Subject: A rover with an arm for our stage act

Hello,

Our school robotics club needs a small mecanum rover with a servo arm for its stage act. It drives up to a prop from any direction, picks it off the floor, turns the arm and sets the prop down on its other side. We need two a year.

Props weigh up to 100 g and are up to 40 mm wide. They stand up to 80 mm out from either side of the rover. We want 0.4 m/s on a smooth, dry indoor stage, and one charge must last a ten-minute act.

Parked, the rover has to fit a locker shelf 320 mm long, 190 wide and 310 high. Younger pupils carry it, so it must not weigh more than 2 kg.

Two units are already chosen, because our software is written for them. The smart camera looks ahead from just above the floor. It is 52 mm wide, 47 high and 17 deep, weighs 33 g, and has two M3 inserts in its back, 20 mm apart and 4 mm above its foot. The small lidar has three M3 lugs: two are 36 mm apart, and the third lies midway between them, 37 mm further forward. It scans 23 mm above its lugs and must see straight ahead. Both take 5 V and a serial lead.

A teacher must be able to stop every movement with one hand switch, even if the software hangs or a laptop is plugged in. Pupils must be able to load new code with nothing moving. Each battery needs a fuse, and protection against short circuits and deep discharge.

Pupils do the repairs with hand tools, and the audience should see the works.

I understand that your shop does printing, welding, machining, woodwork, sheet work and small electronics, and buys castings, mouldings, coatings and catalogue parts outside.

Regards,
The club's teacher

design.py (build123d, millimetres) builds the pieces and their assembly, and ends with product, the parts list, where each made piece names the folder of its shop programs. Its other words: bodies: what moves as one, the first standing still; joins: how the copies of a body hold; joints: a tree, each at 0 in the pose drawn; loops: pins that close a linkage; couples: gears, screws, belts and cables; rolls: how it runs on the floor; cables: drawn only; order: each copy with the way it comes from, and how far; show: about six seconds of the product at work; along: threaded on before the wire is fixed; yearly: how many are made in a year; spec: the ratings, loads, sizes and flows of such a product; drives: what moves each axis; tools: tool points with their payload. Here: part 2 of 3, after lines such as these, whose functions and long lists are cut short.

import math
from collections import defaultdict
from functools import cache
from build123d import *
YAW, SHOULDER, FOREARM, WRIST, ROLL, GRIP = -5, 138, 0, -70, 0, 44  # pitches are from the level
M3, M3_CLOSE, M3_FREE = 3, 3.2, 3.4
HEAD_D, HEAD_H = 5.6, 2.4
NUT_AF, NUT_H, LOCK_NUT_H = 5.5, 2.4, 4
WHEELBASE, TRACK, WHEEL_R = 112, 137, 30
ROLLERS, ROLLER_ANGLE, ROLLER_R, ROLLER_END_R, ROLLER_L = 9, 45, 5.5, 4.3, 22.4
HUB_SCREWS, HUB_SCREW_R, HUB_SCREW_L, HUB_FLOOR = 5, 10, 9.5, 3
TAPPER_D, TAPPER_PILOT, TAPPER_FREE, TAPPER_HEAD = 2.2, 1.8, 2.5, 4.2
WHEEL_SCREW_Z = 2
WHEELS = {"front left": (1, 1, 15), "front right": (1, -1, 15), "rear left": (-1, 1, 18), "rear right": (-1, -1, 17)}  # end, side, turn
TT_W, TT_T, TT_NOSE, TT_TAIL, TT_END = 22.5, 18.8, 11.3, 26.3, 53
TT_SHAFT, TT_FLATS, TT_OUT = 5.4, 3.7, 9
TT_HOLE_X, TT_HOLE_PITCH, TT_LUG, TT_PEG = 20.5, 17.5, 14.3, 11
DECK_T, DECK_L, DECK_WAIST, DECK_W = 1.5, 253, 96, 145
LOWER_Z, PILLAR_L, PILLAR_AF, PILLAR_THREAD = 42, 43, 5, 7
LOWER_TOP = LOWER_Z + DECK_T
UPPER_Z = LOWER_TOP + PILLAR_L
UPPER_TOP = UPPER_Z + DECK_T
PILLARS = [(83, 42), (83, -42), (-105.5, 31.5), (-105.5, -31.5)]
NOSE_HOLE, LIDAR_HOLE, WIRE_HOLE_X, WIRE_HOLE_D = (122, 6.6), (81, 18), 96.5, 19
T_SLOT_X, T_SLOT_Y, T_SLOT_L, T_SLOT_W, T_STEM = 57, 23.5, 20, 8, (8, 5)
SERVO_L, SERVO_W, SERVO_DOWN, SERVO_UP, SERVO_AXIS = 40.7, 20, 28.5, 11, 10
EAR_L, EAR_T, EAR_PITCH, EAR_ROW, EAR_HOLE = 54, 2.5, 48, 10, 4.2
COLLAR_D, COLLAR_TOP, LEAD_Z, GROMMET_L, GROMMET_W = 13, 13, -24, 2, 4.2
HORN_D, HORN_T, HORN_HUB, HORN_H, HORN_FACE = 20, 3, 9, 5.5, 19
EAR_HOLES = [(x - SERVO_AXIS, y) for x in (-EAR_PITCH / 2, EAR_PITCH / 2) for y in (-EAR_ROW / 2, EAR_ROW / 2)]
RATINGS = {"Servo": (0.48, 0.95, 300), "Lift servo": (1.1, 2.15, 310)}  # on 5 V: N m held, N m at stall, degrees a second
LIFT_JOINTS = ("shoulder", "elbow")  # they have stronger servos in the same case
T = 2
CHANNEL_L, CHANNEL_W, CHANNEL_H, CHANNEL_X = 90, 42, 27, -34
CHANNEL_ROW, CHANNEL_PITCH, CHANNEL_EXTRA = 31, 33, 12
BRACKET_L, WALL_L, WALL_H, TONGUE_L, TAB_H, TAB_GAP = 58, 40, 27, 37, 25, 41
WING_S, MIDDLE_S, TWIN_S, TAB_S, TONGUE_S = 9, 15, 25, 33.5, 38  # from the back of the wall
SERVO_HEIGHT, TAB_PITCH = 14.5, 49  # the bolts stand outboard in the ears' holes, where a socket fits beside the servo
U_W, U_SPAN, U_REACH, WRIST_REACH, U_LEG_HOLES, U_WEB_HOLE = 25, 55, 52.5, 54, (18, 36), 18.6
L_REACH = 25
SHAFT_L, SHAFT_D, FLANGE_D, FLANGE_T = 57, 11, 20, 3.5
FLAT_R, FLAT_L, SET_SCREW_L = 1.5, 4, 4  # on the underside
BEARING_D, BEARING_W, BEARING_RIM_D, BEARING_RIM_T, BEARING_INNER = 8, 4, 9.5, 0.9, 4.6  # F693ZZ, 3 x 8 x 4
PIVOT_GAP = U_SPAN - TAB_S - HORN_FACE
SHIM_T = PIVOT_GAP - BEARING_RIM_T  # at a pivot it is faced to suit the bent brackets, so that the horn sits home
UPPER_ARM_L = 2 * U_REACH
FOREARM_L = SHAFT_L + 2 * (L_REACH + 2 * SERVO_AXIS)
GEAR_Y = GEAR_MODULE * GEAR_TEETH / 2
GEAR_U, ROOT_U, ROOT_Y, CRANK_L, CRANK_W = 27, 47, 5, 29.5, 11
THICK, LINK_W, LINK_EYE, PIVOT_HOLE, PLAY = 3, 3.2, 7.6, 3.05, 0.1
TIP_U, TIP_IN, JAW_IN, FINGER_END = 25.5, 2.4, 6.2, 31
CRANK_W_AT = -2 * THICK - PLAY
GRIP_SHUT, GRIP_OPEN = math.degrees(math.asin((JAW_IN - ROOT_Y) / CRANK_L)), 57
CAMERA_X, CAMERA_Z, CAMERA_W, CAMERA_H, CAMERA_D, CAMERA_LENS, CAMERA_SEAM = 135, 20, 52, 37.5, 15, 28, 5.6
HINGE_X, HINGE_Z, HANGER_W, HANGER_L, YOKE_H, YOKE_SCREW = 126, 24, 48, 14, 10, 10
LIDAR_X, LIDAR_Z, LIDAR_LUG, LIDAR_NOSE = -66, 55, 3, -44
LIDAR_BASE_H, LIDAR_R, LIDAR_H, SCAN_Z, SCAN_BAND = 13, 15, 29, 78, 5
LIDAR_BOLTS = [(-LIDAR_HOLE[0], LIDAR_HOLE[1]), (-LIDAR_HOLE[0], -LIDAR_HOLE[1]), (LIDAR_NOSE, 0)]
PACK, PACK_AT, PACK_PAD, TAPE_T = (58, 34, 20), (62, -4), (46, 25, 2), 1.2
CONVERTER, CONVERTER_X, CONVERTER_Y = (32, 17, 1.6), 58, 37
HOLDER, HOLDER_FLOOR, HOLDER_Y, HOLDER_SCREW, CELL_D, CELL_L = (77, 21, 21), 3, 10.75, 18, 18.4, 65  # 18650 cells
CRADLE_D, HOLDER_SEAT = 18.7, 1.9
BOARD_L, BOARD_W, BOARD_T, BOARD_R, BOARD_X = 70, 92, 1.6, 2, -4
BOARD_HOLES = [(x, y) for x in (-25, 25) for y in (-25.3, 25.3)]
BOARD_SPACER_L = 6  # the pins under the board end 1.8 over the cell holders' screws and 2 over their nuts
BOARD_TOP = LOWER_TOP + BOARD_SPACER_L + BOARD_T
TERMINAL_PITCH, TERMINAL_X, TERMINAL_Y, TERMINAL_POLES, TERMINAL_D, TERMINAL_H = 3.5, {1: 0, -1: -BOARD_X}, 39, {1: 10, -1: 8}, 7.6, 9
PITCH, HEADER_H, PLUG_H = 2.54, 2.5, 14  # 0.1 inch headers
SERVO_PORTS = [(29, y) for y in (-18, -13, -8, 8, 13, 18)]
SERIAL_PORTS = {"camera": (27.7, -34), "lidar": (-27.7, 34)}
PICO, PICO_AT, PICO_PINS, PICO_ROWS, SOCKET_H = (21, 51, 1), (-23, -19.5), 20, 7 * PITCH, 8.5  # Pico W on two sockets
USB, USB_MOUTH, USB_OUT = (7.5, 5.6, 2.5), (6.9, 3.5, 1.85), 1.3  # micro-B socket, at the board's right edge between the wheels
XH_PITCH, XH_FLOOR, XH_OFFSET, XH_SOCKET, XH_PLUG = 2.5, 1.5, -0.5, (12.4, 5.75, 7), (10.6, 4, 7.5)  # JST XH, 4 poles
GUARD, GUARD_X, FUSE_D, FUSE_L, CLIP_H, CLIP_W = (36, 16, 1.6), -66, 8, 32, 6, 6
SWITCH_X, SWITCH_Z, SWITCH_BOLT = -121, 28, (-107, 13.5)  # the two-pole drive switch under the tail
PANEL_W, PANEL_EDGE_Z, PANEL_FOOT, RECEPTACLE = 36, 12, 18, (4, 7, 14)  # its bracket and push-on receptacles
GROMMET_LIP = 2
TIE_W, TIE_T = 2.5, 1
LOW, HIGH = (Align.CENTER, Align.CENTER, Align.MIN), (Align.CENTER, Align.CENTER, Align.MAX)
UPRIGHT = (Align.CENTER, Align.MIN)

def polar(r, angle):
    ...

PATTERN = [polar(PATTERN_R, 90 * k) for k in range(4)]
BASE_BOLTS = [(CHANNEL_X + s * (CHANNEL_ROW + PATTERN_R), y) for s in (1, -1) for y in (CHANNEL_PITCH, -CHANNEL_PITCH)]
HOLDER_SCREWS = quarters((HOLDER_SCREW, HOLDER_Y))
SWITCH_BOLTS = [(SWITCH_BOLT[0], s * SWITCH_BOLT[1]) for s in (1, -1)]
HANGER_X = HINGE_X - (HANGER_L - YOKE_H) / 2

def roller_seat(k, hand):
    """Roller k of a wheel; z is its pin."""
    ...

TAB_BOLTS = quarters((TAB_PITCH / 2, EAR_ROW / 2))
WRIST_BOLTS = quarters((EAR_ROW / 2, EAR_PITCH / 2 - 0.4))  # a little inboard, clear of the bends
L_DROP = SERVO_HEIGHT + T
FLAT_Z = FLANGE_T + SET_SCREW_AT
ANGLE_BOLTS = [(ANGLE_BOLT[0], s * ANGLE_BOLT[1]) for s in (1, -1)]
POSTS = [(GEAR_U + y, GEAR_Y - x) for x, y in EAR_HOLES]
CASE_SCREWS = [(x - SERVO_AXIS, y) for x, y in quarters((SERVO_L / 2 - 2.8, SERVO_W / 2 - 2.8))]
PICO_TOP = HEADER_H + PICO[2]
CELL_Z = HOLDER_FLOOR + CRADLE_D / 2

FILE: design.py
@cache
def make_cell_holder():
    length, width, height = HOLDER
    with BuildPart() as tray:
        Box(*HOLDER, align=LOW)
        fillet(tray.edges().filter_by(Axis.Z), 1)
        with BuildSketch(Plane.YZ):  # the cradle's lips close over the cell
            with Locations((0, CELL_Z)):
                Circle(CRADLE_D / 2)
                Rectangle(CELL_D - 0.8, height, align=UPRIGHT)
        extrude(amount=length / 2 - 1.5, both=True, mode=Mode.SUBTRACT)
        with Locations((0, 0, height)):  # room for fingers
            Box(length / 3, width, height, mode=Mode.SUBTRACT)
        with GridLocations(2 * HOLDER_SCREW, 0, 2, 1):
            with Locations((0, 0, HOLDER_SEAT)):
                Cylinder(3.36, HOLDER_FLOOR, align=LOW, mode=Mode.SUBTRACT)
                CounterSinkHole(M3_FREE / 2, 3.36, counter_sink_angle=90)
    return tray.part


@cache
def make_cell_contact():
    """A plate with a conical spring, drawn a little into the cell's end."""
    with BuildPart() as contact:
        Cylinder(5, 0.4, align=LOW)
        with BuildSketch(Plane.XZ):
            reach = (HOLDER[0] - 3 - CELL_L) / 2 + 0.3
            Polygon((4, 0.4), (4.6, 0.4), (2.6, reach), (2, reach), align=None)
        revolve(axis=Axis.Z)
    return contact.part


SMALL_SWITCH, LARGE_SWITCH = (15, 10.5, 1.5, 13.5, 8.5, 10.5, 2.8, 6, 5, 1), (21, 15, 2, 19.2, 13, 12.5, 4.8, 7.5, 7, 2)
ROCK, POLE_PITCH = 10, 7.5


def switch_housing(length, width, rim, cut_l, cut_w, depth, tab_w, tab_l, tab_x, poles):
    with BuildPart() as housing:
        Box(length, width, rim, align=LOW)
        fillet(housing.edges().filter_by(Axis.Z), 1)
        chamfer(housing.edges().group_by(Axis.Z)[-1], 0.5)
        Box(cut_l - 0.3, cut_w - 0.3, depth, align=HIGH)
        with BuildSketch(Plane.XZ):  # barbs that spring out behind the panel
            Polygon((cut_l / 2 - 0.5, -DECK_T), (cut_l / 2 - 0.5, 2 - depth), (cut_l / 2 + 0.5, -DECK_T - 0.5), (cut_l / 2 + 0.5, -DECK_T), align=None)
            mirror(about=Plane.YZ)
        extrude(amount=cut_w / 5, both=True)
        with Locations((0, 0, -2.5 - length / 10)):  # well for the rocker
            Box(cut_l - 2.3, cut_w - 1.7, length, align=LOW, mode=Mode.SUBTRACT)
        with Locations(Pos(Z=rim / 2) * Rot(X=90)):
            Cylinder(0.65, cut_w - 0.8, mode=Mode.SUBTRACT)
        with Locations((0, 0, -depth), (tab_x, 0, -depth)):
            with GridLocations(0, POLE_PITCH, 1, poles):
                Box(0.8, tab_w, tab_l, align=HIGH)
    return housing.part


def switch_rocker(length, width, rim, cut_l, cut_w, *_):
    r, slope, top = cut_l / 2 - 1.3, math.tan(math.radians(ROCK)), rim / 2 + 0.3
    with BuildPart() as rocker:
        with BuildSketch(Plane.XZ):
            Circle(r)
            Polygon((0, top), (-r, top + r * slope), (-r, -2), (r, -2), (r, top + r * slope), align=None, mode=Mode.INTERSECT)
        extrude(amount=cut_w / 2 - 1, both=True)
        Cylinder(0.6, cut_w - 0.9, rotation=(90, 0, 0))
    return rocker.part


@cache
def make_drive_switch():
    return switch_housing(*LARGE_SWITCH)


@cache
def make_drive_rocker():
    return switch_rocker(*LARGE_SWITCH)


@cache
def make_arm_switch():
    return switch_housing(*SMALL_SWITCH)


@cache
def make_arm_rocker():
    return switch_rocker(*SMALL_SWITCH)


@cache
def make_receptacle():
    """Its sleeve covers the whole tab, which enters at z = 0."""
    tab_w, tab_l = LARGE_SWITCH[6:8]
    with BuildPart() as sleeved:
        Box(*RECEPTACLE, align=HIGH)
        fillet(sleeved.edges().filter_by(Axis.Z), 1)
        Box(0.76, tab_w, tab_l + 0.5, align=HIGH, mode=Mode.SUBTRACT)  # it grips the tab
    return sleeved.part


def terminal_strip(poles):
    """Screw terminals of 3.5 pitch; the wires enter from -y."""
    with BuildPart() as strip:
        Box(poles * TERMINAL_PITCH, TERMINAL_D, TERMINAL_H, align=LOW)
        chamfer(strip.edges().filter_by(Axis.X).group_by(Axis.Z)[-1], 1.5)
        with GridLocations(TERMINAL_PITCH, 0, poles, 1):
            with Locations((0, 0, TERMINAL_H)):
                Hole(1.3, 1.5)
            with Locations((0, -TERMINAL_D / 2, 3.5)):
                Box(2.5, 6, 3, mode=Mode.SUBTRACT)
    return strip.part


@cache
def make_left_terminals():
    return terminal_strip(TERMINAL_POLES[1])


@cache
def make_right_terminals():
    return terminal_strip(TERMINAL_POLES[-1])


@cache
def make_servo_header():
    with BuildPart() as part:
        Box(3 * PITCH, PITCH, HEADER_H, align=LOW)
        with GridLocations(PITCH, 0, 3, 1):
            Box(0.64, 0.64, HEADER_H + 6, align=LOW)
    return part.part


@cache
def make_serial_header():
    with BuildPart() as shroud:
        with Locations((0, XH_OFFSET)):
            Box(*XH_SOCKET, align=LOW)
            with Locations((0, 0, XH_FLOOR)):
                Box(XH_PLUG[0] + 0.2, XH_PLUG[1] + 0.2, XH_PLUG[2], align=LOW, mode=Mode.SUBTRACT)
        with Locations((0, 0, XH_FLOOR)):
            with GridLocations(XH_PITCH, 0, 4, 1):
                Box(0.64, 0.64, 5, align=LOW)
        with Locations((0, XH_PLUG[1] / 2, XH_FLOOR)):  # slots for the plug's keys
            with GridLocations(3 * XH_PITCH, 0, 2, 1):
                Box(1.2, 3, XH_PLUG[2], align=LOW, mode=Mode.SUBTRACT)
    return shroud.part


@cache
def make_servo_plug():
    """Plus lies in the middle, so that a plug put on the wrong way round does no harm."""
    with BuildPart() as part:
        Box(3 * PITCH, PITCH + 0.2, PLUG_H, align=LOW)
        chamfer(part.edges().filter_by(Axis.Z).group_by(Axis.Y)[0], 0.6)
        with GridLocations(PITCH, 0, 3, 1):
            Box(0.6, 0.6, 7, align=LOW, mode=Mode.SUBTRACT)  # the sockets grip the pins
    return part.part


@cache
def make_serial_plug():
    with BuildPart() as part:
        with Locations((0, XH_OFFSET)):
            Box(*XH_PLUG, align=LOW)
        with Locations((0, XH_OFFSET + XH_PLUG[1] / 2)):  # keys
            with GridLocations(3 * XH_PITCH, 0, 2, 1):
                Box(0.9, 1.4, XH_PLUG[2], align=LOW)
        with GridLocations(XH_PITCH, 0, 4, 1):
            Box(0.6, 0.6, 5.5, align=LOW, mode=Mode.SUBTRACT)
    return part.part


@cache
def make_balance_plug():
    """JST XH, for the charger; the lead enters at z = 0."""
    with BuildPart() as part:
        Box(*XH_PLUG, align=LOW)
        with Locations((0, XH_PLUG[1] / 2)):  # keys
            with GridLocations(3 * XH_PITCH, 0, 2, 1):
                Box(0.9, 1.4, XH_PLUG[2], align=LOW)
        with Locations((0, 0, XH_PLUG[2])):
            with GridLocations(XH_PITCH, 0, 4, 1):
                Box(1, 1, 5, align=HIGH, mode=Mode.SUBTRACT)
    return part.part


COUPLER_L, PACK_PLUG_L = 24, 18


@cache
def make_lead_coupler():
    """A servo's plug in the shroud of its extension; the lead runs along z."""
    with BuildPart() as coupler:
        Box(10.4, 4, 18, align=LOW)
        fillet(coupler.edges().filter_by(Axis.Z), 0.6)
        Box(3 * PITCH, PITCH + 0.2, COUPLER_L, align=LOW)
    return coupler.part


@cache
def make_pack_plug():
    """The mated plug and socket in the pack's lead."""
    with BuildPart() as pair:
        with BuildSketch() as section:
            Rectangle(10, 5)
            fillet(section.vertices().group_by(Axis.X)[-1], 2)
        extrude(amount=PACK_PLUG_L)
    return pair.part


@cache
def make_fuse_holder():
    """Its two halves unscrew for the 5 x 20 fuse; the lead runs along z."""
    with BuildPart() as holder:
        Cylinder(FUSE_D / 2, FUSE_L, align=LOW)
        chamfer(holder.edges().filter_by(GeomType.CIRCLE), 1.5)
        with Locations((0, 0, FUSE_L / 2)):
            Cylinder(FUSE_D / 2 + 0.5, 8)
    return holder.part


@cache
def make_fuse_clip():
    """Its jaws close round the z axis and open toward +x."""
    with BuildPart() as clip:
        with BuildSketch():
            Circle(FUSE_D / 2 + 1)
            with Locations((-CLIP_H, 0)):
                Rectangle(1.5, FUSE_D + 2, align=(Align.MIN, Align.CENTER))
            Circle(FUSE_D / 2, mode=Mode.SUBTRACT)
            Polygon((0, -FUSE_D / 4), (CLIP_H, -CLIP_H), (CLIP_H, CLIP_H), (0, FUSE_D / 4), align=None, mode=Mode.SUBTRACT)
        extrude(amount=CLIP_W / 2, both=True)
    return clip.part


@cache
def make_cell_guard():
    with BuildPart() as guard:
        Box(*GUARD, align=LOW)
        with Locations((3, 0, GUARD[2])):  # switching transistors
            with GridLocations(6, 7, 2, 2):
                Box(4, 5, 1.5, align=LOW)
    return guard.part


@cache
def make_grommet():
    with BuildPart() as ring:
        with Locations((0, 0, DECK_T / 2)):
            Cylinder(WIRE_HOLE_D / 2 + GROMMET_LIP, DECK_T + 3)
        Cylinder(WIRE_HOLE_D, DECK_T, align=LOW, mode=Mode.SUBTRACT)
        Cylinder(WIRE_HOLE_D / 2, DECK_T, align=LOW)
        Hole(WIRE_HOLE_D / 2 - GROMMET_LIP)
    return ring.part


def cable_tie(length, width, radius, breadth=TIE_W):
    """Drawn round a bundle of that size, its head on the +x end."""
    with BuildPart() as tie:
        with BuildSketch():
            RectangleRounded(length + 2 * TIE_T, width + 2 * TIE_T, radius + TIE_T)
            RectangleRounded(length, width, radius, mode=Mode.SUBTRACT)
        extrude(amount=breadth / 2, both=True)
        with Locations((length / 2 + 0.2, 0)):
            Box(3.6, 4.5, breadth + 2, align=(Align.MIN, Align.CENTER, Align.CENTER))
    return tie.part


STEM_END = T_SLOT_Y - T_SLOT_W / 2 - T_STEM[1]
EDGE_TIE, SHAFT_TIE, LOOP_TIE, DECK_TIE = (12.2, 6.4), (SHAFT_D + 4.5, SHAFT_D), (5.6, 5), (26.4, 3.2)
PACK_TIE = (STEM_END - PACK_AT[1] + PACK[1] / 2, PACK[2] + PACK_PAD[2] + DECK_T)


@cache
def make_edge_tie():
    return cable_tie(*EDGE_TIE, 0.2)


@cache
def make_shaft_tie():
    return cable_tie(*SHAFT_TIE, SHAFT_D / 2 - 0.1)


@cache
def make_pack_tie():
    return cable_tie(*PACK_TIE, 0.2, 3.6)


@cache
def make_loop_tie():
    return cable_tie(*LOOP_TIE, 0.5)


@cache
def make_deck_tie():
    return cable_tie(*DECK_TIE, 0.2)


# ---------------------------------------------------------------- Standard screws and nuts; a screw's head stands on z = 0
@cache
def pan_screw(length, d=M3, head_d=HEAD_D, head_h=HEAD_H, point=0.35):
    with BuildPart() as screw:
        with BuildSketch(Plane.XZ):
            with BuildLine():
                Polyline((0.28 * head_d, head_h), (0, head_h), (0, -length), (d / 2 - point, -length), (d / 2, point - length), (d / 2, 0), (head_d / 2, 0), (head_d / 2, 0.42 * head_h))
                TangentArc((head_d / 2, 0.42 * head_h), (0.28 * head_d, head_h), tangent=(0, 1))
            make_face()
        revolve(axis=Axis.Z)
        for across in (Plane.XZ, Plane.YZ):  # cross recess
            with BuildSketch(across):
                Polygon((-0.27 * head_d, head_h), (0, 0.25 * head_h), (0.27 * head_d, head_h), align=None)
            extrude(amount=0.06 * head_d, both=True, mode=Mode.SUBTRACT)
    return screw.part


def tapping_screw(length):
    return pan_screw(length, TAPPER_D, TAPPER_HEAD, 1.8, 0.8)


@cache
def make_case_screw():
    with BuildPart() as head:
        Cylinder(1.9, 1.5, align=LOW)
        fillet(head.edges().group_by(Axis.Z)[-1], 0.6)
        with Locations((0, 0, 1.5)):
            Box(2.2, 0.5, 1.4, mode=Mode.SUBTRACT)
            Box(0.5, 2.2, 1.4, mode=Mode.SUBTRACT)
    return head.part


@cache
def make_countersunk_screw():
    with BuildPart() as screw:
        with BuildSketch(Plane.XZ):
            Polygon((0, 0), (0, -6), (M3 / 2, -6), (M3 / 2, -1.86), (3.36, 0), align=None)
        revolve(axis=Axis.Z)
        with BuildSketch():
            RegularPolygon(1, 6, major_radius=False)
        extrude(amount=-1.2, mode=Mode.SUBTRACT)
    return screw.part


@cache
def cap_screw(length):
    with BuildPart() as screw:
        Cylinder(2.75, M3, align=LOW)
        chamfer(screw.edges().group_by(Axis.Z)[-1], 0.3)
        Cylinder(M3 / 2, length, align=HIGH)
        with BuildSketch(Plane.XY.offset(M3)):
            RegularPolygon(1.25, 6, major_radius=False)
        extrude(amount=-1.5, mode=Mode.SUBTRACT)
    return screw.part


@cache
def make_set_screw():
    with BuildPart() as screw:
        Cylinder(M3 / 2, SET_SCREW_L, align=HIGH)
        chamfer(screw.edges().group_by(Axis.Z)[0], 0.35)
        with BuildSketch():
            RegularPolygon(0.75, 6, major_radius=False)
        extrude(amount=-1.2, mode=Mode.SUBTRACT)
    return screw.part


@cache
def nut(height):
    with BuildPart() as part:
        with BuildSketch(Plane.XZ):
            Polygon((0, 0), (NUT_AF / 2 - 0.05, 0), (3.3, 0.35), (3.3, NUT_H - 0.35), (NUT_AF / 2 - 0.05, NUT_H), (0, NUT_H), align=None)
        revolve(axis=Axis.Z)
        with BuildSketch():
            RegularPolygon(NUT_AF / 2, 6, major_radius=False)
        extrude(amount=NUT_H, mode=Mode.INTERSECT)
        if height > NUT_H:  # the collar over the nylon ring
            Cylinder(2.6, height, align=LOW)
            fillet(part.edges().group_by(Axis.Z)[-1], 0.5)
        Hole(M3 / 2)
    return part.part


@cache
def make_cell():
    with BuildPart() as cell:
        Cylinder(CELL_D / 2, CELL_L - 1.2, align=LOW)
        chamfer(cell.edges().filter_by(GeomType.CIRCLE), 0.4)
        Cylinder(3.3, CELL_L, align=LOW)
    return cell.part


# ---------------------------------------------------------------- Frames of the links
def frame(origin, x, z):
    return Location(Plane(origin, x, z))


def point(at, x=0, y=0, z=0):
    return [round(v, 3) for v in (at * Pos(x, y, z)).position]


def way(at, x=0, y=0, z=1):
    return [round(v, 5) for v in (at * Pos(x, y, z)).position - at.position]


def servo_in(bracket, side):
    """The servo in its bracket, its output over the twin hole on that side."""
    return bracket * frame((side * SERVO_AXIS, TAB_S, SERVO_HEIGHT), (side, 0, 0), (0, 1, 0))


WORLD, OVER = Location(), Rot(X=180)
UP, DOWN = [0, 0, 1], [0, 0, -1]
CHANNEL_TOP = UPPER_TOP + CHANNEL_H
BASE_BRACKET = frame((CHANNEL_X - CHANNEL_ROW + SERVO_AXIS, -SERVO_HEIGHT, CHANNEL_TOP), (-1, 0, 0), (0, 1, 0))
BASE_SERVO = servo_in(BASE_BRACKET, -1)
TURRET = Pos(point(BASE_SERVO, z=HORN_FACE)) * Rot(Z=YAW)
TURRET_BRACKET = TURRET * Pos(Y=-MIDDLE_S)
UPPER_ARM = TURRET_BRACKET * Pos(SERVO_AXIS, TWIN_S, SERVO_HEIGHT) * Rot(Y=-SHOULDER)
FORE = UPPER_ARM * Pos(X=UPPER_ARM_L) * Rot(Y=SHOULDER - FOREARM)
ELBOW_BRACKET = FORE * frame((SERVO_AXIS, TWIN_S, SERVO_HEIGHT), (1, 0, 0), (0, 0, -1))
WRIST_BRACKET = FORE * frame((FOREARM_L - SERVO_AXIS, -TWIN_S, SERVO_HEIGHT), (-1, 0, 0), (0, 0, -1))
HAND = FORE * Pos(X=FOREARM_L) * Rot(Y=FOREARM - WRIST)
ROLL_SERVO = HAND * frame((WRIST_REACH, SERVO_AXIS, 0), (0, 1, 0), (1, 0, 0))
CLAW = HAND * Pos(WRIST_REACH + HORN_FACE, SERVO_AXIS, 0) * Rot(X=ROLL)
GRIP_SERVO = CLAW * frame((GEAR_U, GEAR_Y, CRANK_W_AT + HORN_FACE), (0, -1, 0), (0, 0, -1))
CRANK = {s: CLAW * Pos(GEAR_U, s * GEAR_Y) * Rot(Z=s * GRIP) for s in (1, -1)}
LINK = {s: CLAW * Pos(ROOT_U, s * ROOT_Y) * Rot(Z=s * GRIP) for s in (1, -1)}
FINGER = {s: LINK[s] * Pos(X=CRANK_L) * Rot(Z=-s * GRIP) for s in (1, -1)}
WHEEL = {name: frame((end * WHEELBASE / 2, side * TRACK / 2, WHEEL_R), (1, 0, 0), (0, side, 0)) * Rot(Z=turn) for name, (end, side, turn) in WHEELS.items()}
GEARMOTOR = {name: frame((end * WHEELBASE / 2, side * DECK_WAIST / 2, WHEEL_R), (end, 0, 0), (0, -side, 0)) for name, (end, side, _) in WHEELS.items()}
ARM_SWITCH = Pos(115, 55, LOWER_TOP + SMALL_SWITCH[4] / 2 - 0.15) * Rot(Z=30) * frame((0, 0, 0), (0, 1, 0), (1, 0, 0))
DRIVE_SWITCH = frame((SWITCH_X, 0, SWITCH_Z), (0, 1, 0), (-1, 0, 0))
RECEPTACLES = [DRIVE_SWITCH * Pos(x, s * POLE_PITCH / 2, -LARGE_SWITCH[5]) for s in (-1, 1) for x in (0, LARGE_SWITCH[8])]  # upper pole: the cells; lower: the pack
CAMERA = Pos(CAMERA_X, 0, CAMERA_Z)
CELL_GUARD = Pos(GUARD_X, 0, LOWER_Z - TAPE_T) * OVER
FUSES = [frame((95, 23, LOWER_TOP + CLIP_H), UP, (-1, 0, 0)), frame((-50, -14, LOWER_Z - CLIP_H), DOWN, (-1, 0, 0))]
BOARD = Pos(BOARD_X, 0, BOARD_TOP)
TERMINALS = {side: BOARD * Pos(x, side * TERMINAL_Y) * Rot(Z=90 + 90 * side) for side, x in TERMINAL_X.items()}
CONTROLLER = BOARD * Pos(*PICO_AT, SOCKET_H)
CONVERTERS = {end: Pos(end * CONVERTER_X, CONVERTER_Y, LOWER_TOP + TAPE_T) * Rot(Z=90 - 90 * end) for end in (1, -1)}
PACK_FRAME = Pos(*PACK_AT, LOWER_TOP + PACK_PAD[2] + PACK[2] / 2)

# ---------------------------------------------------------------- Every copy: its place, its body and its step in the order of assembly
# On the arm, every screw without a lock nut goes in with medium threadlocker
PLACES, BODIES, JOINS, JOINTS, DRIVES, STEPS = defaultdict(list), defaultdict(list, frame=[]), [], [], [], [[]]


def copy(piece, at, body="frame"):
    PLACES[piece].append(at)
    BODIES[body].append(name := f"{piece}-{len(PLACES[piece])}")
    return name


def put(names, source=None, travel=40, **more):
    names = [names] if isinstance(names, str) else list(names)
    STEPS[-1].append({"put": names, **({"from": source, "travel": travel} if source else {}), **more})
    return names[0]


def aside():
    """What follows is built aside, until group() gives it a name."""
    STEPS.append([])


def group(name):
    steps = STEPS.pop()
    STEPS[-1].append({"group": name, "steps": steps})
    return "@" + name


def screws(seats, length, body="frame", kind="Screw M3x"):
    return put([copy(f"{kind}{length}", at, body) for at in seats], way(seats[0]), length + 3)


def nuts(seats, body="frame", kind="Nut", travel=8):
    return put([copy(kind, at, body) for at in seats], way(seats[0]), travel)


def bolts(seats, length, grip, body="frame", kind="Nut"):
    """Screws whose heads bear on the seats, and their nuts behind the grip."""
    screws(seats, length, body)
    nuts([at * Pos(Z=-grip) * OVER for at in seats], body, kind, max(length - grip, 2) + 1)


def on(at, spots, z=0):
    return [at * Pos(x, y, z) for x, y in spots]


def hinge(name, parent, child, at, axis, span=None, **more):
    JOINTS.append({"name": name, "type": "hinge", "on": parent, "moves": child, "at": point(at), "axis": axis, **({"range": span} if span else {}), **more})


def build_wheel(name):
    """The wheel is sold built up. It is pressed onto the shaft's flats, and a screw keeps it there."""
    end, side, _ = WHEELS[name]
    at, hand, body = WHEEL[name], end * side, f"{name} wheel"
    letter = "A" if hand > 0 else "B"
    hinge(body, "frame", body, at, [0, 1, 0])
    coupling = copy("Coupling", at, body)
    hub, tyre = [copy(f"Outer hub {letter}", at, body), copy(f"Inner hub {letter}", at * OVER, body), coupling], []
    hub += [copy("Tapping screw 2.2x9.5", seat, body) for seat in on(at * OVER, [polar(HUB_SCREW_R, 360 / HUB_SCREWS * k) for k in range(HUB_SCREWS)], HUB_FLOOR)]
    for k in range(ROLLERS):
        seat, roller = at * roller_seat(k, hand), f"{name} roller {k + 1}"
        hub.append(copy("Roller pin", seat, body))
        tyre.append(copy("Roller", seat, roller))
        hinge(roller, body, roller, seat, way(seat))
    put([*hub, *tyre], way(at), 40)
    JOINS.append([coupling, BODIES[body][0], "press"])
    screws([at * Pos(Z=WHEEL_SCREW_Z)], 19, body, "Tapping screw 2.2x")
    return [body, *tyre]


def build_chassis():
    deck = put(copy("Lower deck", Pos(Z=LOWER_Z)))
    for name, at in GEARMOTOR.items():
        shaft = copy("Gearmotor shaft", WHEEL[name] * Pos(Z=(DECK_WAIST - TRACK) / 2) * OVER, f"{name} wheel")
        parts = [copy(piece, at) for piece in ("Gearbox", "Gearmotor can", "Gearmotor strap")]
        put([*parts, shaft], path=[way(at, z=TT_OUT + 2), [0, 0, -40]])
        seats = on(at * OVER, [(-TT_HOLE_X, s * TT_HOLE_PITCH / 2) for s in (1, -1)], DECK_T)
        for seat in sorted(seats, key=lambda seat: -seat.position.Z):  # the upper first, while a spanner reaches it from below
            bolts([seat], 25, DECK_T + TT_T, kind="Lock nut")
        DRIVES.append({"joint": f"{name} wheel", "by": [parts[0], shaft], "rated": 0.02, "peak": 0.067, "speed": 1000, "brake": False})
    holders = [Pos(0, s * HOLDER_Y, LOWER_Z) * OVER * Rot(Z=90 - 90 * s) for s in (1, -1)]
    trays = []
    for at in holders:
        contacts = [copy("Cell contact", at * frame((s * (HOLDER[0] / 2 - 1.5), 0, CELL_Z), (0, 1, 0), (-s, 0, 0))) for s in (1, -1)]
        trays.append(put([copy("Cell holder", at), *contacts], DOWN, 30))
    screws(on(Pos(Z=LOWER_Z) * OVER, HOLDER_SCREWS, HOLDER_SEAT), 6, kind="Countersunk screw M3x")
    nuts(on(WORLD, HOLDER_SCREWS, LOWER_TOP))

    put([copy("Board spacer", at) for at in on(BOARD, BOARD_HOLES, -BOARD_T - BOARD_SPACER_L)], UP, 10)
    aside()
    board = put(copy("Control board", BOARD * Pos(Z=-BOARD_T)))
    headers = [*[copy("Servo header", at) for at in on(BOARD, SERVO_PORTS)], *[copy("Serial header", at) for at in on(BOARD, SERIAL_PORTS.values())]]
    sockets = [copy("Controller socket", CONTROLLER * Pos(s * PICO_ROWS / 2, 0, -SOCKET_H)) for s in (1, -1)]
    fitted = [copy("Left terminals", TERMINALS[1]), copy("Right terminals", TERMINALS[-1]), *headers, *sockets]
    put(fitted, UP, 15)
    JOINS.extend([part, board, "solder"] for part in fitted)
    put(group("board"), UP, 30)
    bolts(on(BOARD, BOARD_HOLES), 12, BOARD_T + BOARD_SPACER_L + DECK_T)
    controller = put([copy("Controller", CONTROLLER), copy("USB socket", CONTROLLER * Pos(0, -PICO[1] / 2 - USB_OUT, PICO_TOP))], UP, 15)
    JOINS.extend([controller, socket, "press"] for socket in sockets)
    plugs = [*[copy("Servo plug", at) for at in on(BOARD, SERVO_PORTS, HEADER_H)], *[copy("Serial plug", at) for at in on(BOARD, SERIAL_PORTS.values(), XH_FLOOR)]]
    put(plugs, UP, 15)
    JOINS.extend([part, header, "press"] for part, header in zip(plugs, headers))

    JOINS.append([put(copy("Grommet", Pos(-WIRE_HOLE_X, 0, LOWER_Z)), UP, 10), deck, "snap"])
    for piece, at, under in [*[("Converter", at, "Heat pad") for at in CONVERTERS.values()], ("Cell guard", CELL_GUARD, "Foam pad")]:
        pad = put(copy(under, at * Pos(Z=-TAPE_T)), way(at), 15)
        JOINS.extend([[pad, deck, "glue"], [put(copy(piece, at), way(at), 15), pad, "glue"]])
    panel = put(copy("Switch bracket", Pos(SWITCH_X, 0, LOWER_Z) * OVER), DOWN, 20)
    bolts(on(WORLD, SWITCH_BOLTS, LOWER_TOP), 8, 2 * DECK_T, kind="Lock nut")
    for name, at, sizes, seat, join, source in (("Arm", ARM_SWITCH, SMALL_SWITCH, deck, "glue", UP), ("Drive", DRIVE_SWITCH, LARGE_SWITCH, panel, "snap", way(DRIVE_SWITCH))):
        pivot, body = at * Pos(Z=sizes[2] / 2), f"{name.lower()} rocker"
        pair = [copy(f"{name} switch", at), copy(f"{name} rocker", pivot * Rot(Y=ROCK), body)]
        JOINS.append([put(pair, source, 25), seat, join])
        hinge(f"{name.lower()} switch", "frame", body, pivot, way(at, y=1, z=0), [-2 * ROCK, 0], holds_by=pair)
    for at in RECEPTACLES:
        JOINS.append([put(copy("Receptacle", at), way(at, z=-1), 9), "Drive switch-1", "press"])

    pad = put(copy("Pack pad", Pos(*PACK_AT, LOWER_TOP)), UP, 15)
    pack = put(copy("Pack", PACK_FRAME), UP, 30)
    strap = frame((T_SLOT_X, STEM_END - PACK_TIE[0] / 2, LOWER_Z + PACK_TIE[1] / 2), (0, 1, 0), (1, 0, 0))
    tie = put(copy("Pack tie", strap), in_place="tied")  # round pack and deck, through two T slots
    JOINS.extend([[pad, deck, "glue"], [pack, pad, "glue"], [tie, pack, "tie"]])

    bolts(on(Pos(Z=LOWER_Z) * OVER, LIDAR_BOLTS), 20, DECK_T)
    nuts(on(Pos(Z=LIDAR_Z - NUT_H), LIDAR_BOLTS), travel=12)
    put([copy(piece, Pos(LIDAR_X, 0, LIDAR_Z)) for piece in ("Lidar base", "Lidar head")], UP, 20)  # its scanner turns inside the head
    nuts(on(Pos(Z=LIDAR_Z + LIDAR_LUG), LIDAR_BOLTS))
    for at in FUSES:
        clip = put(copy("Fuse clip", at * Pos(Z=0.75 * FUSE_L)), way(at, x=1, z=0), 15)
        JOINS.extend([[clip, deck, "glue"], [put(copy("Fuse holder", at), way(at, x=1, z=0), 20), clip, "snap"]])

    put(copy("Camera hanger", Pos(HANGER_X, 0, LOWER_Z) * OVER), DOWN, 20)
    bolts(on(WORLD, [(NOSE_HOLE[0], s * NOSE_HOLE[1]) for s in (1, -1)], LOWER_TOP), 6, 2 * DECK_T)
    aside()
    put([copy("Camera", CAMERA), copy("Camera lens", CAMERA)])
    yoke = frame((CAMERA_X, 0, HINGE_Z), (0, 0, 1), (-1, 0, 0))
    put(copy("Camera yoke", yoke), way(yoke), 20)
    screws(on(yoke, [(0, YOKE_SCREW), (0, -YOKE_SCREW)], DECK_T), 6)
    put(group("camera"), [1, 0, 0], 30)
    for s in (1, -1):
        bolts([frame((HINGE_X, s * (HANGER_W / 2 + DECK_T), HINGE_Z), (1, 0, 0), (0, s, 0))], 8, 2 * DECK_T, kind="Lock nut")

    put([copy("Pillar", at) for at in on(WORLD, PILLARS, LOWER_TOP)], UP, 20)
    screws(on(Pos(Z=LOWER_Z) * OVER, PILLARS), 6)
    for at, tray in zip(holders, trays):
        JOINS.append([put(copy("Cell", at * frame((-CELL_L / 2, 0, CELL_Z), (0, 1, 0), (1, 0, 0))), DOWN, 30), tray, "snap"])


def build_upper_deck():
    """The arm's base goes onto the upper deck before it closes the chassis."""
    aside()
    channel = {s: frame((CHANNEL_X, 0, UPPER_TOP + CHANNEL_H / 2), (0, 1, 0), (s, 0, 0)) for s in (1, -1)}
    put(copy("Base channel", channel[-1]))
    front = put(copy("Base channel", channel[1]), [1, 0, 0], 20)
    bolts(on(channel[-1], [(s * CHANNEL_PITCH + x, y) for s in (1, -1) for x, y in PATTERN], T), 8, 2 * T)
    put(copy("Servo bracket", BASE_BRACKET), UP, 20)
    bolts(on(Pos(CHANNEL_X - CHANNEL_ROW, 0, CHANNEL_TOP + T), PATTERN), 8, 2 * T)
    put(copy("Upper deck", Pos(Z=UPPER_Z)), DOWN, 20)
    bolts(on(Pos(Z=UPPER_Z) * OVER, BASE_BOLTS), 12, DECK_T + T)
    put(group("upper deck"), UP, 60)
    screws(on(WORLD, PILLARS, UPPER_TOP), 6)
    return front


def servo(joint, at, fixed, moving, turned):
    """A servo's parts; turned: its output and horn, with the horn's face on z = 0."""
    kind = "Lift servo" if joint in LIFT_JOINTS else "Servo"
    case, output = copy(f"{kind} case", at, fixed), copy(f"{kind} output", turned * Pos(Z=-HORN_FACE), moving)
    rated, peak, speed = RATINGS[kind]
    DRIVES.append({"joint": joint, "by": [case, output], "rated": rated, "peak": peak, "speed": speed, "brake": False})
    return [case, output, *[copy(f"{kind} case screw", seat, fixed) for seat in on(at * Pos(Z=1.6 - SERVO_DOWN) * OVER, CASE_SCREWS)]]


def ear_bolts(at, body, heads_out, step_aside=()):
    """Each pair comes in from its end of the servo; step_aside leads round a bracket that closes the tail end."""
    for end, detour in ((-1, step_aside), (1, ())):
        holes = [(x - SERVO_AXIS, y) for x, y in TAB_BOLTS if x * end > 0]
        ear, tab = on(at, holes, EAR_T), on(at * OVER, holes, T)
        for piece, seats, lift in (("Screw M3x8", ear if heads_out else tab, 10.5 if detour else 8.5), ("Nut", tab if heads_out else ear, 4)):
            put([copy(piece, seat, body) for seat in seats], path=[way(seats[0], z=lift), *detour, way(at, x=80 if detour else end * 40, z=0)])


def screwed_horn(at, body):
    put(copy("Horn", at, body), way(at), 10)
    screws([at], 6, body)


def leg_face(link, side, out=0):
    """The inside of a U's leg on the joint's axis, z pointing outward."""
    return link * frame((0, side * (U_SPAN / 2 + out), 0), (1, 0, 0), (0, side, 0))


def bearing(link, side, u, u_body, bracket_body):
    """Its flange lies inside the leg, and keeps the U and its horn from sliding off the spline."""
    seat = leg_face(link, side) * OVER
    outer = put([copy("Bearing outer ring", seat, u_body), copy("Bearing inner ring", seat, bracket_body)], way(seat), 10)
    JOINS.append([outer, u, "press"])

def pitch_joint(joint, link, side, bracket, end, bracket_body, u_body, head_outside, heads_out):
    """The pivot bolt goes in first; then the servo slides in with its horn on. side."""
    # The horn has no centre screw: the U's leg keeps it on, and springs off only at six times the side push that tips the rover
    put(copy("Shim", leg_face(link, -side, -PIVOT_GAP), bracket_body), way(bracket), 25)
    grip = BEARING_W + SHIM_T + T
    outside = leg_face(link, -side, BEARING_W - BEARING_RIM_T)
    bolts([outside if head_outside else outside * Pos(Z=-grip) * OVER], 10, grip, bracket_body)
    at, horn = servo_in(bracket, end), leg_face(link, side)
    aside()
    put(servo(joint, at, bracket_body, u_body, horn))
    put(copy("Horn", horn, u_body), way(horn), 10)
    put(group(f"{joint} servo"), path=[way(bracket, z=TAB_H - 4), way(bracket, x=end * 70, z=0)])
    ear_bolts(at, bracket_body, heads_out, [way(bracket, z=21.5)] if bracket_body == "forearm" else ())
    screws(on(horn, PATTERN, T), 5, u_body)


def build_arm():
    put(servo("base", BASE_SERVO, "frame", "turret", TURRET), way(BASE_BRACKET), 40)
    ear_bolts(BASE_SERVO, "frame", True)
    screwed_horn(TURRET, "turret")
    put(copy("Servo bracket", TURRET_BRACKET, "turret"), UP, 20)
    screws(on(TURRET, PATTERN, T), 5, "turret")

    aside()
    webs = [UPPER_ARM * frame((U_REACH, 0, 0), (0, 0, 1), (s, 0, 0)) for s in (-1, 1)]
    lower = put(copy("Long U", webs[0], "upper arm"))
    upper = put(copy("Long U", webs[1], "upper arm"), way(webs[1]), 20)
    bolts(on(webs[0], PATTERN, T), 8, 2 * T, "upper arm")
    elbow = UPPER_ARM * Pos(X=UPPER_ARM_L)
    bearing(UPPER_ARM, -1, lower, "upper arm", "turret")
    bearing(elbow, 1, upper, "upper arm", "forearm")
    put(group("upper arm"), UP, 50)
    pitch_joint("shoulder", UPPER_ARM, 1, TURRET_BRACKET, 1, "turret", "upper arm", True, False)

    aside()
    rear = FORE * frame((L_REACH + 2 * SERVO_AXIS, 0, 0), (0, 0, 1), (1, 0, 0))
    front = rear * Pos(Z=SHAFT_L) * OVER
    shaft = put(copy("Forearm shaft", front, "forearm"))
    put(copy("Forearm flange", rear, "forearm"), way(front), 20)
    screws([rear * Pos(-FLAT_R - SET_SCREW_L, 0, FLAT_Z) * Rot(Y=-90)], SET_SCREW_L, "forearm", "Set screw M3x")
    for flange, bracket, holes in ((rear, ELBOW_BRACKET, PATTERN[1::2]), (front, WRIST_BRACKET, PATTERN[::2])):
        angle = flange * frame((L_DROP, 0, 0), (0, 0, -1), (-1, 0, 0))
        put(copy("L bracket", angle, "forearm"), way(flange, z=-1), 20)
        screws(on(flange * OVER, PATTERN, T), 6, "forearm", "Black screw M3x")
        put(copy("Servo bracket", bracket, "forearm"), way(bracket), 40)
        bolts(on(angle * Pos(X=L_REACH), holes, 2 * T), 8, 2 * T, "forearm")
    put(group("forearm"), UP, 50)
    pitch_joint("elbow", elbow, -1, ELBOW_BRACKET, -1, "forearm", "upper arm", False, True)

    aside()
    wrist = put(copy("Wrist U", HAND * frame((WRIST_REACH, 0, 0), (0, 0, 1), (-1, 0, 0)), "wrist"))
    bearing(HAND, -1, wrist, "wrist", "forearm")
    put(group("wrist"), way(HAND, x=1, z=0), 40)
    pitch_joint("wrist", HAND, 1, WRIST_BRACKET, -1, "forearm", "wrist", False, False)
    roll_horn = CLAW * frame((0, 0, 0), (0, 1, 0), (1, 0, 0))
    put(servo("wrist roll", ROLL_SERVO, "wrist", "claw", roll_horn), way(ROLL_SERVO), 35)
    for across, along in WRIST_BOLTS:  # heads inside, where a hex key fits beside the servo; nuts outside, for the spanner
        ear = ROLL_SERVO * Pos(along - SERVO_AXIS, across, EAR_T)
        for piece, depth, lift in (("Shim", EAR_T + T, 7), ("Cap screw M3x10", EAR_T + T + SHIM_T, 11)):
            put(copy(piece, ear * Pos(Z=-depth) * OVER, "wrist"), path=[way(ear, z=-lift), way(ear, y=math.copysign(25, across), z=0)])
        nuts([ear], "wrist", "Black nut", 12)
    screwed_horn(roll_horn, "claw")
    build_claw(roll_horn)

    hinge("base", "frame", "turret", TURRET, UP, [-90 - YAW, 90 - YAW])
    hinge("shoulder", "turret", "upper arm", UPPER_ARM, way(UPPER_ARM, y=-1, z=0), [-SHOULDER, 180 - SHOULDER])
    hinge("elbow", "upper arm", "forearm", FORE, way(FORE, y=-1, z=0), [-10, 170])
    hinge("wrist", "forearm", "wrist", HAND, way(HAND, y=-1, z=0), [-100 - WRIST, 80 - WRIST])
    hinge("wrist roll", "wrist", "claw", CLAW, way(CLAW, x=1, z=0), [-90 - ROLL, 90 - ROLL])
    return lower, upper, shaft


def build_claw(roll_horn):
    front, back = way(CLAW), way(CLAW, z=-1)
    put(copy("Claw plate", CLAW * OVER, "claw"), way(roll_horn), 20)
    put(copy("Wrist angle", CLAW, "claw"), way(roll_horn), 60)
    screws(on(roll_horn, PATTERN[1::2], T), 5, "claw")
    screws(on(CLAW, ANGLE_BOLTS, T), 8, "claw", "Cap screw M3x")
    nuts(on(CLAW * OVER, ANGLE_BOLTS, T), "claw")
    put([copy("Servo post", at, "claw") for at in on(CLAW, POSTS)], front, 20)
    screws([at * OVER for at in on(CLAW, POSTS, -T)], 6, "claw")
    horn = CRANK[1] * Pos(Z=CRANK_W_AT) * OVER
    put(servo("grip", GRIP_SERVO, "claw", "left crank", horn), front, 25)
    screws(on(GRIP_SERVO * OVER, EAR_HOLES), 6, "claw")
    screwed_horn(horn, "left crank")
    put(copy("Drive crank", CRANK[1] * Pos(Z=CRANK_W_AT - THICK), "left crank"), back, 15)
    screws(on(horn, PATTERN[::2], THICK), 6, "left crank")
    put([copy("Spacer", at * Pos(Z=-2 * THICK), "claw") for at in (CRANK[-1], LINK[1], LINK[-1])], back, 15)
    put(copy("Idle crank", CRANK[-1] * Pos(Z=CRANK_W_AT - THICK), "right crank"), back, 15)
    crank_seat, link_seat = Pos(Z=CRANK_W_AT - THICK) * OVER, Pos(Z=CRANK_W_AT - T) * OVER
    bolts([CRANK[-1] * crank_seat], 16, 3 * THICK + PLAY, "claw", "Lock nut")
    for s, side in ((1, "left"), (-1, "right")):
        finger, link = f"{side} finger", f"{side} link"
        aside()
        for layer in (1, 2):
            at = FINGER[s] * Pos(Z=-layer * THICK) * (WORLD if s > 0 else Pos(Z=THICK) * OVER)
            put(copy("Finger plate", at, finger), back if layer > 1 else None, 10)
        bolts([FINGER[s] * Pos(TIP_U, -s * TIP_IN, -2 * THICK) * OVER], 10, 2 * THICK, finger, "Lock nut")
        put(group(finger), front, 20)
        bolts([CRANK[s] * Pos(X=CRANK_L) * crank_seat], 16, 3 * THICK + PLAY, finger, "Lock nut")
        put(copy("Guide link", LINK[s] * Pos(Z=CRANK_W_AT - T), link), back, 15)
        put(copy("Guide link", LINK[s] * Pos(Z=PLAY), link), front, 15)
        bolts([LINK[s] * link_seat * Pos(Z=PLAY / 2)], 16, 2 * (THICK + T + PLAY) + PLAY, "claw", "Lock nut")
        bolts([FINGER[s] * link_seat], 16, 2 * (THICK + T + PLAY), link, "Lock nut")
        hinge("grip" if s > 0 else "right crank", "claw", f"{side} crank", CRANK[s], front, [round(GRIP_SHUT - GRIP, 1) + 0.1, GRIP_OPEN - GRIP] if s > 0 else None)
        hinge(link, "claw", link, LINK[s], front)
        hinge(finger, f"{side} crank", finger, CRANK[s] * Pos(X=CRANK_L), front)


build_chassis()
TYRES = [build_wheel(name) for name in WHEELS]
FRONT_CHANNEL = build_upper_deck()
LOWER_U, UPPER_U, FOREARM_SHAFT = build_arm()

# ---------------------------------------------------------------- Leads
CABLES = []
SERVO_LEAD = ("#5a3020 plastic", "#d83a1c plastic", "#f08a1e plastic")
EXTENSION = ("black plastic", "#b02028 plastic", "white plastic")
SERIAL_LEAD = ("#b02028 plastic", "black plastic", "#1e5aa0 plastic", "#3aa880 plastic")
RED, BLACK_WIRE = ("#c82424 plastic",), ("black plastic",)
THIN, STOUT = 1.2, 1.7  # 22 and 18 AWG


def lead(colours, d, *route):
    """Wires side by side. A word names the body that carries what follows; a frame holds the lead (z along it, x across); plain points let it hang."""
    bodies, stops = [], []
    for item in route:
        if isinstance(item, str):
            body = item
        else:
            bodies.append(body)
            stops.append(item)
    held = [k for k, stop in enumerate(stops) if isinstance(stop, Location)]
    spots = [stop.position if k in held else Vector(stop) for k, stop in enumerate(stops)]
    runs = [b - a for a, b in zip(spots, spots[1:])]
    along = [Vector(way(stop)) if k in held else (runs[k - 1] / runs[k - 1].length ** 2 + runs[k] / runs[k].length ** 2).normalized() for k, stop in enumerate(stops)]
    across = [Vector(way(stops[0], x=1, z=0))]
    for first, last in zip(held, held[1:]):
        for a, b in zip(along[first:last], along[first + 1:last + 1]):
            across.append(across[-1] - (a + b) * (across[-1].dot(b) / (1 + a.dot(b))))
        aim = Vector(way(stops[last], x=1, z=0))
        twist = math.degrees(math.atan2(across[-1].cross(aim).dot(along[last]), across[-1].dot(aim)))
        twist = twist if last == held[-1] else (twist + 90) % 180 - 90
        for k in range(first + 1, last + 1):
            across[k] = across[k].rotate(Axis((0, 0, 0), along[k]), twist * (k - first) / (last - first))
    for n, colour in enumerate(colours):
        shift = (n - (len(colours) - 1) / 2) * d
        CABLES.append({"d": d, "finish": colour, "through": [[b, [round(v, 2) for v in p + x * shift], [round(v, 3) for v in z]]
                                                             for b, p, x, z in zip(bodies, spots, across, along)]})


def heading(origin, z, x=(0, 0, 1)):
    x, z = Vector(x), Vector(z).normalized()
    return frame(origin, x - z * x.dot(z), z)


def grommet(at):
    return at * frame((SERVO_L / 2 - SERVO_AXIS + GROMMET_L, 0, LEAD_Z), (0, 1, 0), (1, 0, 0))


def inline(piece, at, length, body="frame"):
    """Gives the two ends of a plug in a lead."""
    put(copy(piece, at, body), [0, math.copysign(1, at.position.Y), 0], 30)
    return at, at * Pos(Z=length)


def servo_port(spot):
    """The black wire comes to the outer pin, which is ground."""
    return BOARD * Pos(*spot, HEADER_H + PLUG_H) * Rot(Y=180)


def serial_port(name):
    return BOARD * Pos(*SERIAL_PORTS[name], XH_FLOOR + XH_PLUG[2]) * OVER


def terminal(side, pole):
    return TERMINALS[side] * frame(((pole - (TERMINAL_POLES[side] + 1) / 2) * TERMINAL_PITCH, 3 - TERMINAL_D / 2, 3.5), (1, 0, 0), (0, 1, 0))


def tie_down(piece, at, body, holder, join):
    JOINS.append([put(copy(piece, at, body), in_place="tied"), holder, join])


def wire_arm():
    """Between two ties each lead is longer than its taut way round the brackets at the worst ends of the joints' ranges.

    Turning left winds the grip's and the roll's leads round the back of the base servo, which takes 265 from the upper arm's tie to the base's.
    The roll's lead has 310 there; the grip's passes that tie by, and draws on its spare turn in the heap.
    """
    tie_x, tie_rise = 80, (EDGE_TIE[1] - U_SPAN) / 2 + U_SPAN
    tie_down("Shaft tie", FORE * frame((tie_x, (SHAFT_D - SHAFT_TIE[0]) / 2, 0), (0, -1, 0), (1, 0, 0)), "forearm", FOREARM_SHAFT, "tie")
    leg_ties = {-1: UPPER_ARM_L - U_LEG_HOLES[1], 1: U_LEG_HOLES[0]}
    for side, u in ((-1, UPPER_U), (1, LOWER_U)):
        tie_down("Edge tie", UPPER_ARM * frame((leg_ties[side], side * tie_rise, U_W / 2 - EDGE_TIE[0] / 2), (0, 0, 1), (1, 0, 0)), "upper arm", u, "tie")
    base_tie = (CHANNEL_X + CHANNEL_ROW, (CHANNEL_L - EDGE_TIE[0]) / 2, CHANNEL_TOP - T + EDGE_TIE[1] / 2)
    tie_down("Edge tie", frame(base_tie, (0, 1, 0), (1, 0, 0)), "frame", FRONT_CHANNEL, "tie")
    channel_tie = Pos(CHANNEL_X + CHANNEL_W - EDGE_TIE[0] / 2, 0, CHANNEL_TOP - EDGE_TIE[1] / 2) * Rot(X=90)  # holds the spare lead that lies in the channel
    tie_down("Edge tie", channel_tie, "frame", FRONT_CHANNEL, "tie")
    heap_tie = heading((54, 15, 97.5), (-2, 1, 0))
    put(copy("Loop tie", heap_tie), in_place="tied")
    on_shaft = lambda layer: FORE * frame((tie_x, -SHAFT_D / 2 - 0.8 - 1.3 * layer, 0), (0, 0, 1), (-1, 0, 0))
    on_leg = lambda side, layer: UPPER_ARM * heading((leg_ties[side], side * (U_SPAN / 2 + T + 1.2 + 1.5 * layer), 6.5), (-1, 0, 0.25 if side < 0 else 0.1))
    on_base = lambda layer: frame((*base_tie[:2], CHANNEL_TOP + 1.6 + 1.4 * layer), (0, 1, 0), (1, 0, 0))

    def to_board(side, k):
        """Straight down through a T slot and the lidar's plane, one lead behind the other; then back below that plane, and into a plug from above."""
        spot = SERVO_PORTS[3 + k if side > 0 else 2 - k]
        x, y = T_SLOT_X - 6.5 + 6.5 * k, side * (T_SLOT_Y - 1 + 1.5 * k)
        return (frame((x, y, UPPER_Z + 1), (1, 0, 0), DOWN), frame((x, y, SCAN_Z - 1), (1, 0, 0), DOWN), (x - 8, y + side * k, 68.5 - 2.5 * k), (34, (y + spot[1]) / 2 + 4 * side, 71),
                (27, spot[1] + 4.5 * side, 73.5), servo_port(spot))

    def spare(centre, radius, z, start):
        """A turn of spare lead in the heap on the deck, higher toward the arm's base."""
        turn = [polar(radius, start + 60 * k) for k in range(7)]
        return [(centre[0] + x, centre[1] + y, z + 0.6 * k + 0.15 * (radius - x)) for k, (x, y) in enumerate(turn)]

    coupler = lambda origin, z, x, body="frame": inline("Lead coupler", heading(origin, z, x), COUPLER_L, body)
    plug_in, plug_out = coupler((-86, -24, 190), (-3, -3, -23), (1, 0, 0), "upper arm")
    lead(SERVO_LEAD, THIN, "claw", grommet(GRIP_SERVO), (99, -4, 177), (88, -16, 194), "wrist", (65, -35, 206), (42, -51, 211), (21, -59, 220), "forearm", (5, -58, 233),
         (-7, -42, 245), (-17, -10, 251), on_shaft(2), (-48, -6, 261), (-61, -22, 271), (-82, -37, 273), (-102, -41, 261), "upper arm", (-107, -28, 241), on_leg(-1, 1), (-86, -21, 206), plug_in)
    turn = spare((42, 0), 23, 92, 150)
    lead(EXTENSION, THIN, "upper arm", plug_out, (-95, -24, 154), "frame", (-103, -10, 139), (-103, 6, 121), (-91, 16, 117), (-77, 18, 124), (-62, 17, 133), (-48, 17, 136), (-32, 17, 131),
         (-19, 17, 123), (-3, 17, 119.5), (13, 16, 115), *turn[:5], heap_tie * Pos(Y=0.8), (40, 21, 97), (24, 9, 99), (22, -14, 98), (44, -33, 95), (58, -37, 97), (65, -30, 98), *to_board(-1, 2))

    plug_in, plug_out = coupler((-77, -27, 174), (9, -2, -22), (1, 0, 0), "upper arm")
    lead(SERVO_LEAD, THIN, "wrist", grommet(ROLL_SERVO), HAND * heading((WRIST_REACH + LEAD_Z - 4, 25.8, 0), (-1, 0, 0)), point(HAND, 17, 25.3, 6), point(HAND, 9, 24, 18), "forearm",
         (58, 16, 263), (44, 0, 270), (22, -19, 271), (4, -27, 266), (-13, -13, 257), on_shaft(1),
         (-48, -5, 257), (-60, -24, 265), (-78, -42, 267), (-98, -46, 255), "upper arm", (-104, -29, 238), on_leg(-1, 0), (-81, -19, 200), (-78, -25, 185), plug_in)
    turn = spare((41, -3), 20, 99, 250)
    lead(EXTENSION, THIN, "upper arm", plug_out, "frame", (-63, -34, 138), (-64, -45, 129), (-76, -45, 126), (-85, -30, 127), (-90, -13, 130), (-95, 6, 131), (-95, 26, 132), (-81, 41, 127),
         (-62, 36, 120), (-45, 25, 123), (-29, 25, 128), (-19, 34, 121), on_base(0), (9, 37, 116), (15, 36, 109), (9, 36, 103), (-2, 37, 101), (-12, 37, 97), (-23, 30, 99), (-18, 19, 105), (-2, 13, 108),
         channel_tie * Pos(Y=-1.2), (9, -13, 106), *turn[:3], heap_tie * Pos(Y=-0.8), (40, 16, 101), (27, 9, 103), (24, -8, 106), (38, -29, 104), (51, -28, 103), *to_board(-1, 1))

    plug_in, plug_out = coupler((-76, 50, 267), (-16, 10, -15), (1, 0, -1), "forearm")
    lead(SERVO_LEAD, THIN, "forearm", grommet(servo_in(WRIST_BRACKET, -1)), (52, -12, 249), (50, -9, 240.5), (38, -8, 238), (12, -7, 237), (-8, -6, 235), (-20, -1, 245), on_shaft(0),
         (-48, 5, 260), (-55, 18, 268), (-64, 38, 273), plug_in)
    second_in, second_out = coupler((-17, 43, 159), (-5, -19, -12), (0, -1, 2))
    lead(EXTENSION, THIN, "forearm", plug_out, (-101, 70, 234), "upper arm", (-90, 69, 216), (-68, 47, 207), on_leg(1, 0), (-31, 48, 178), "turret", (-19, 54, 168), "frame", second_in)
    lead(SERVO_LEAD, THIN, "frame", second_out, (-20, 14, 141), (-7, 9, 133), (17, 11, 119), *spare((45, 5), 16, 104, 200), (52, -12, 100), (69, 2, 96), (70, 18, 100), *to_board(1, 2))

    plug_in, plug_out = coupler((26, 42, 111), (22, -7, -4), (0, 0, 1))
    lead(SERVO_LEAD, THIN, "forearm", grommet(servo_in(ELBOW_BRACKET, -1)), (-130, 37, 250), (-128, 47, 242), "upper arm", (-114, 50, 232), (-95, 50, 219), (-70, 47, 203), on_leg(1, 1),
         (-38, 49, 176), "turret", (-38, 56, 163), (-56, 59, 155), "frame", (-68, 58, 140), (-54, 55, 125), (-24, 45, 121), on_base(1), (13, 42, 118), plug_in)
    lead(EXTENSION, THIN, "frame", plug_out, (62, 35, 106), (70, 28, 106), (62, 22, 100), *to_board(1, 1))

    plug_in, plug_out = coupler((50, -6, 120), (18, 7, -14), (0, 1, 0))
    lead(SERVO_LEAD, THIN, "turret", grommet(servo_in(TURRET_BRACKET, 1)), (2, -9, 179), (20, -9, 170), (24, -11, 154), "frame", (13, -18, 143), (8, -21, 130), (18, -17, 120), (35, -12, 125), plug_in)
    lead(EXTENSION, THIN, "frame", plug_out, (74, -1, 98), (68, -9, 93), (48, -7, 93), (34, -12, 96), (41, -22, 98), *to_board(-1, 0))

    plug_in, plug_out = coupler((42, 21, 132), (16, 4, -18), (0, 1, 0))
    lead(SERVO_LEAD, THIN, "frame", grommet(BASE_SERVO), (-18, 6, 126), (-9, 24, 140), (-2, 37, 158), (14, 36, 162), (27, 24, 148), plug_in)
    lead(EXTENSION, THIN, "frame", plug_out, (63, 20, 106), (54, 9, 104), (36, 12, 110), (28, 22, 103), (36, 27, 98), (47, 24, 97), *to_board(1, 0))
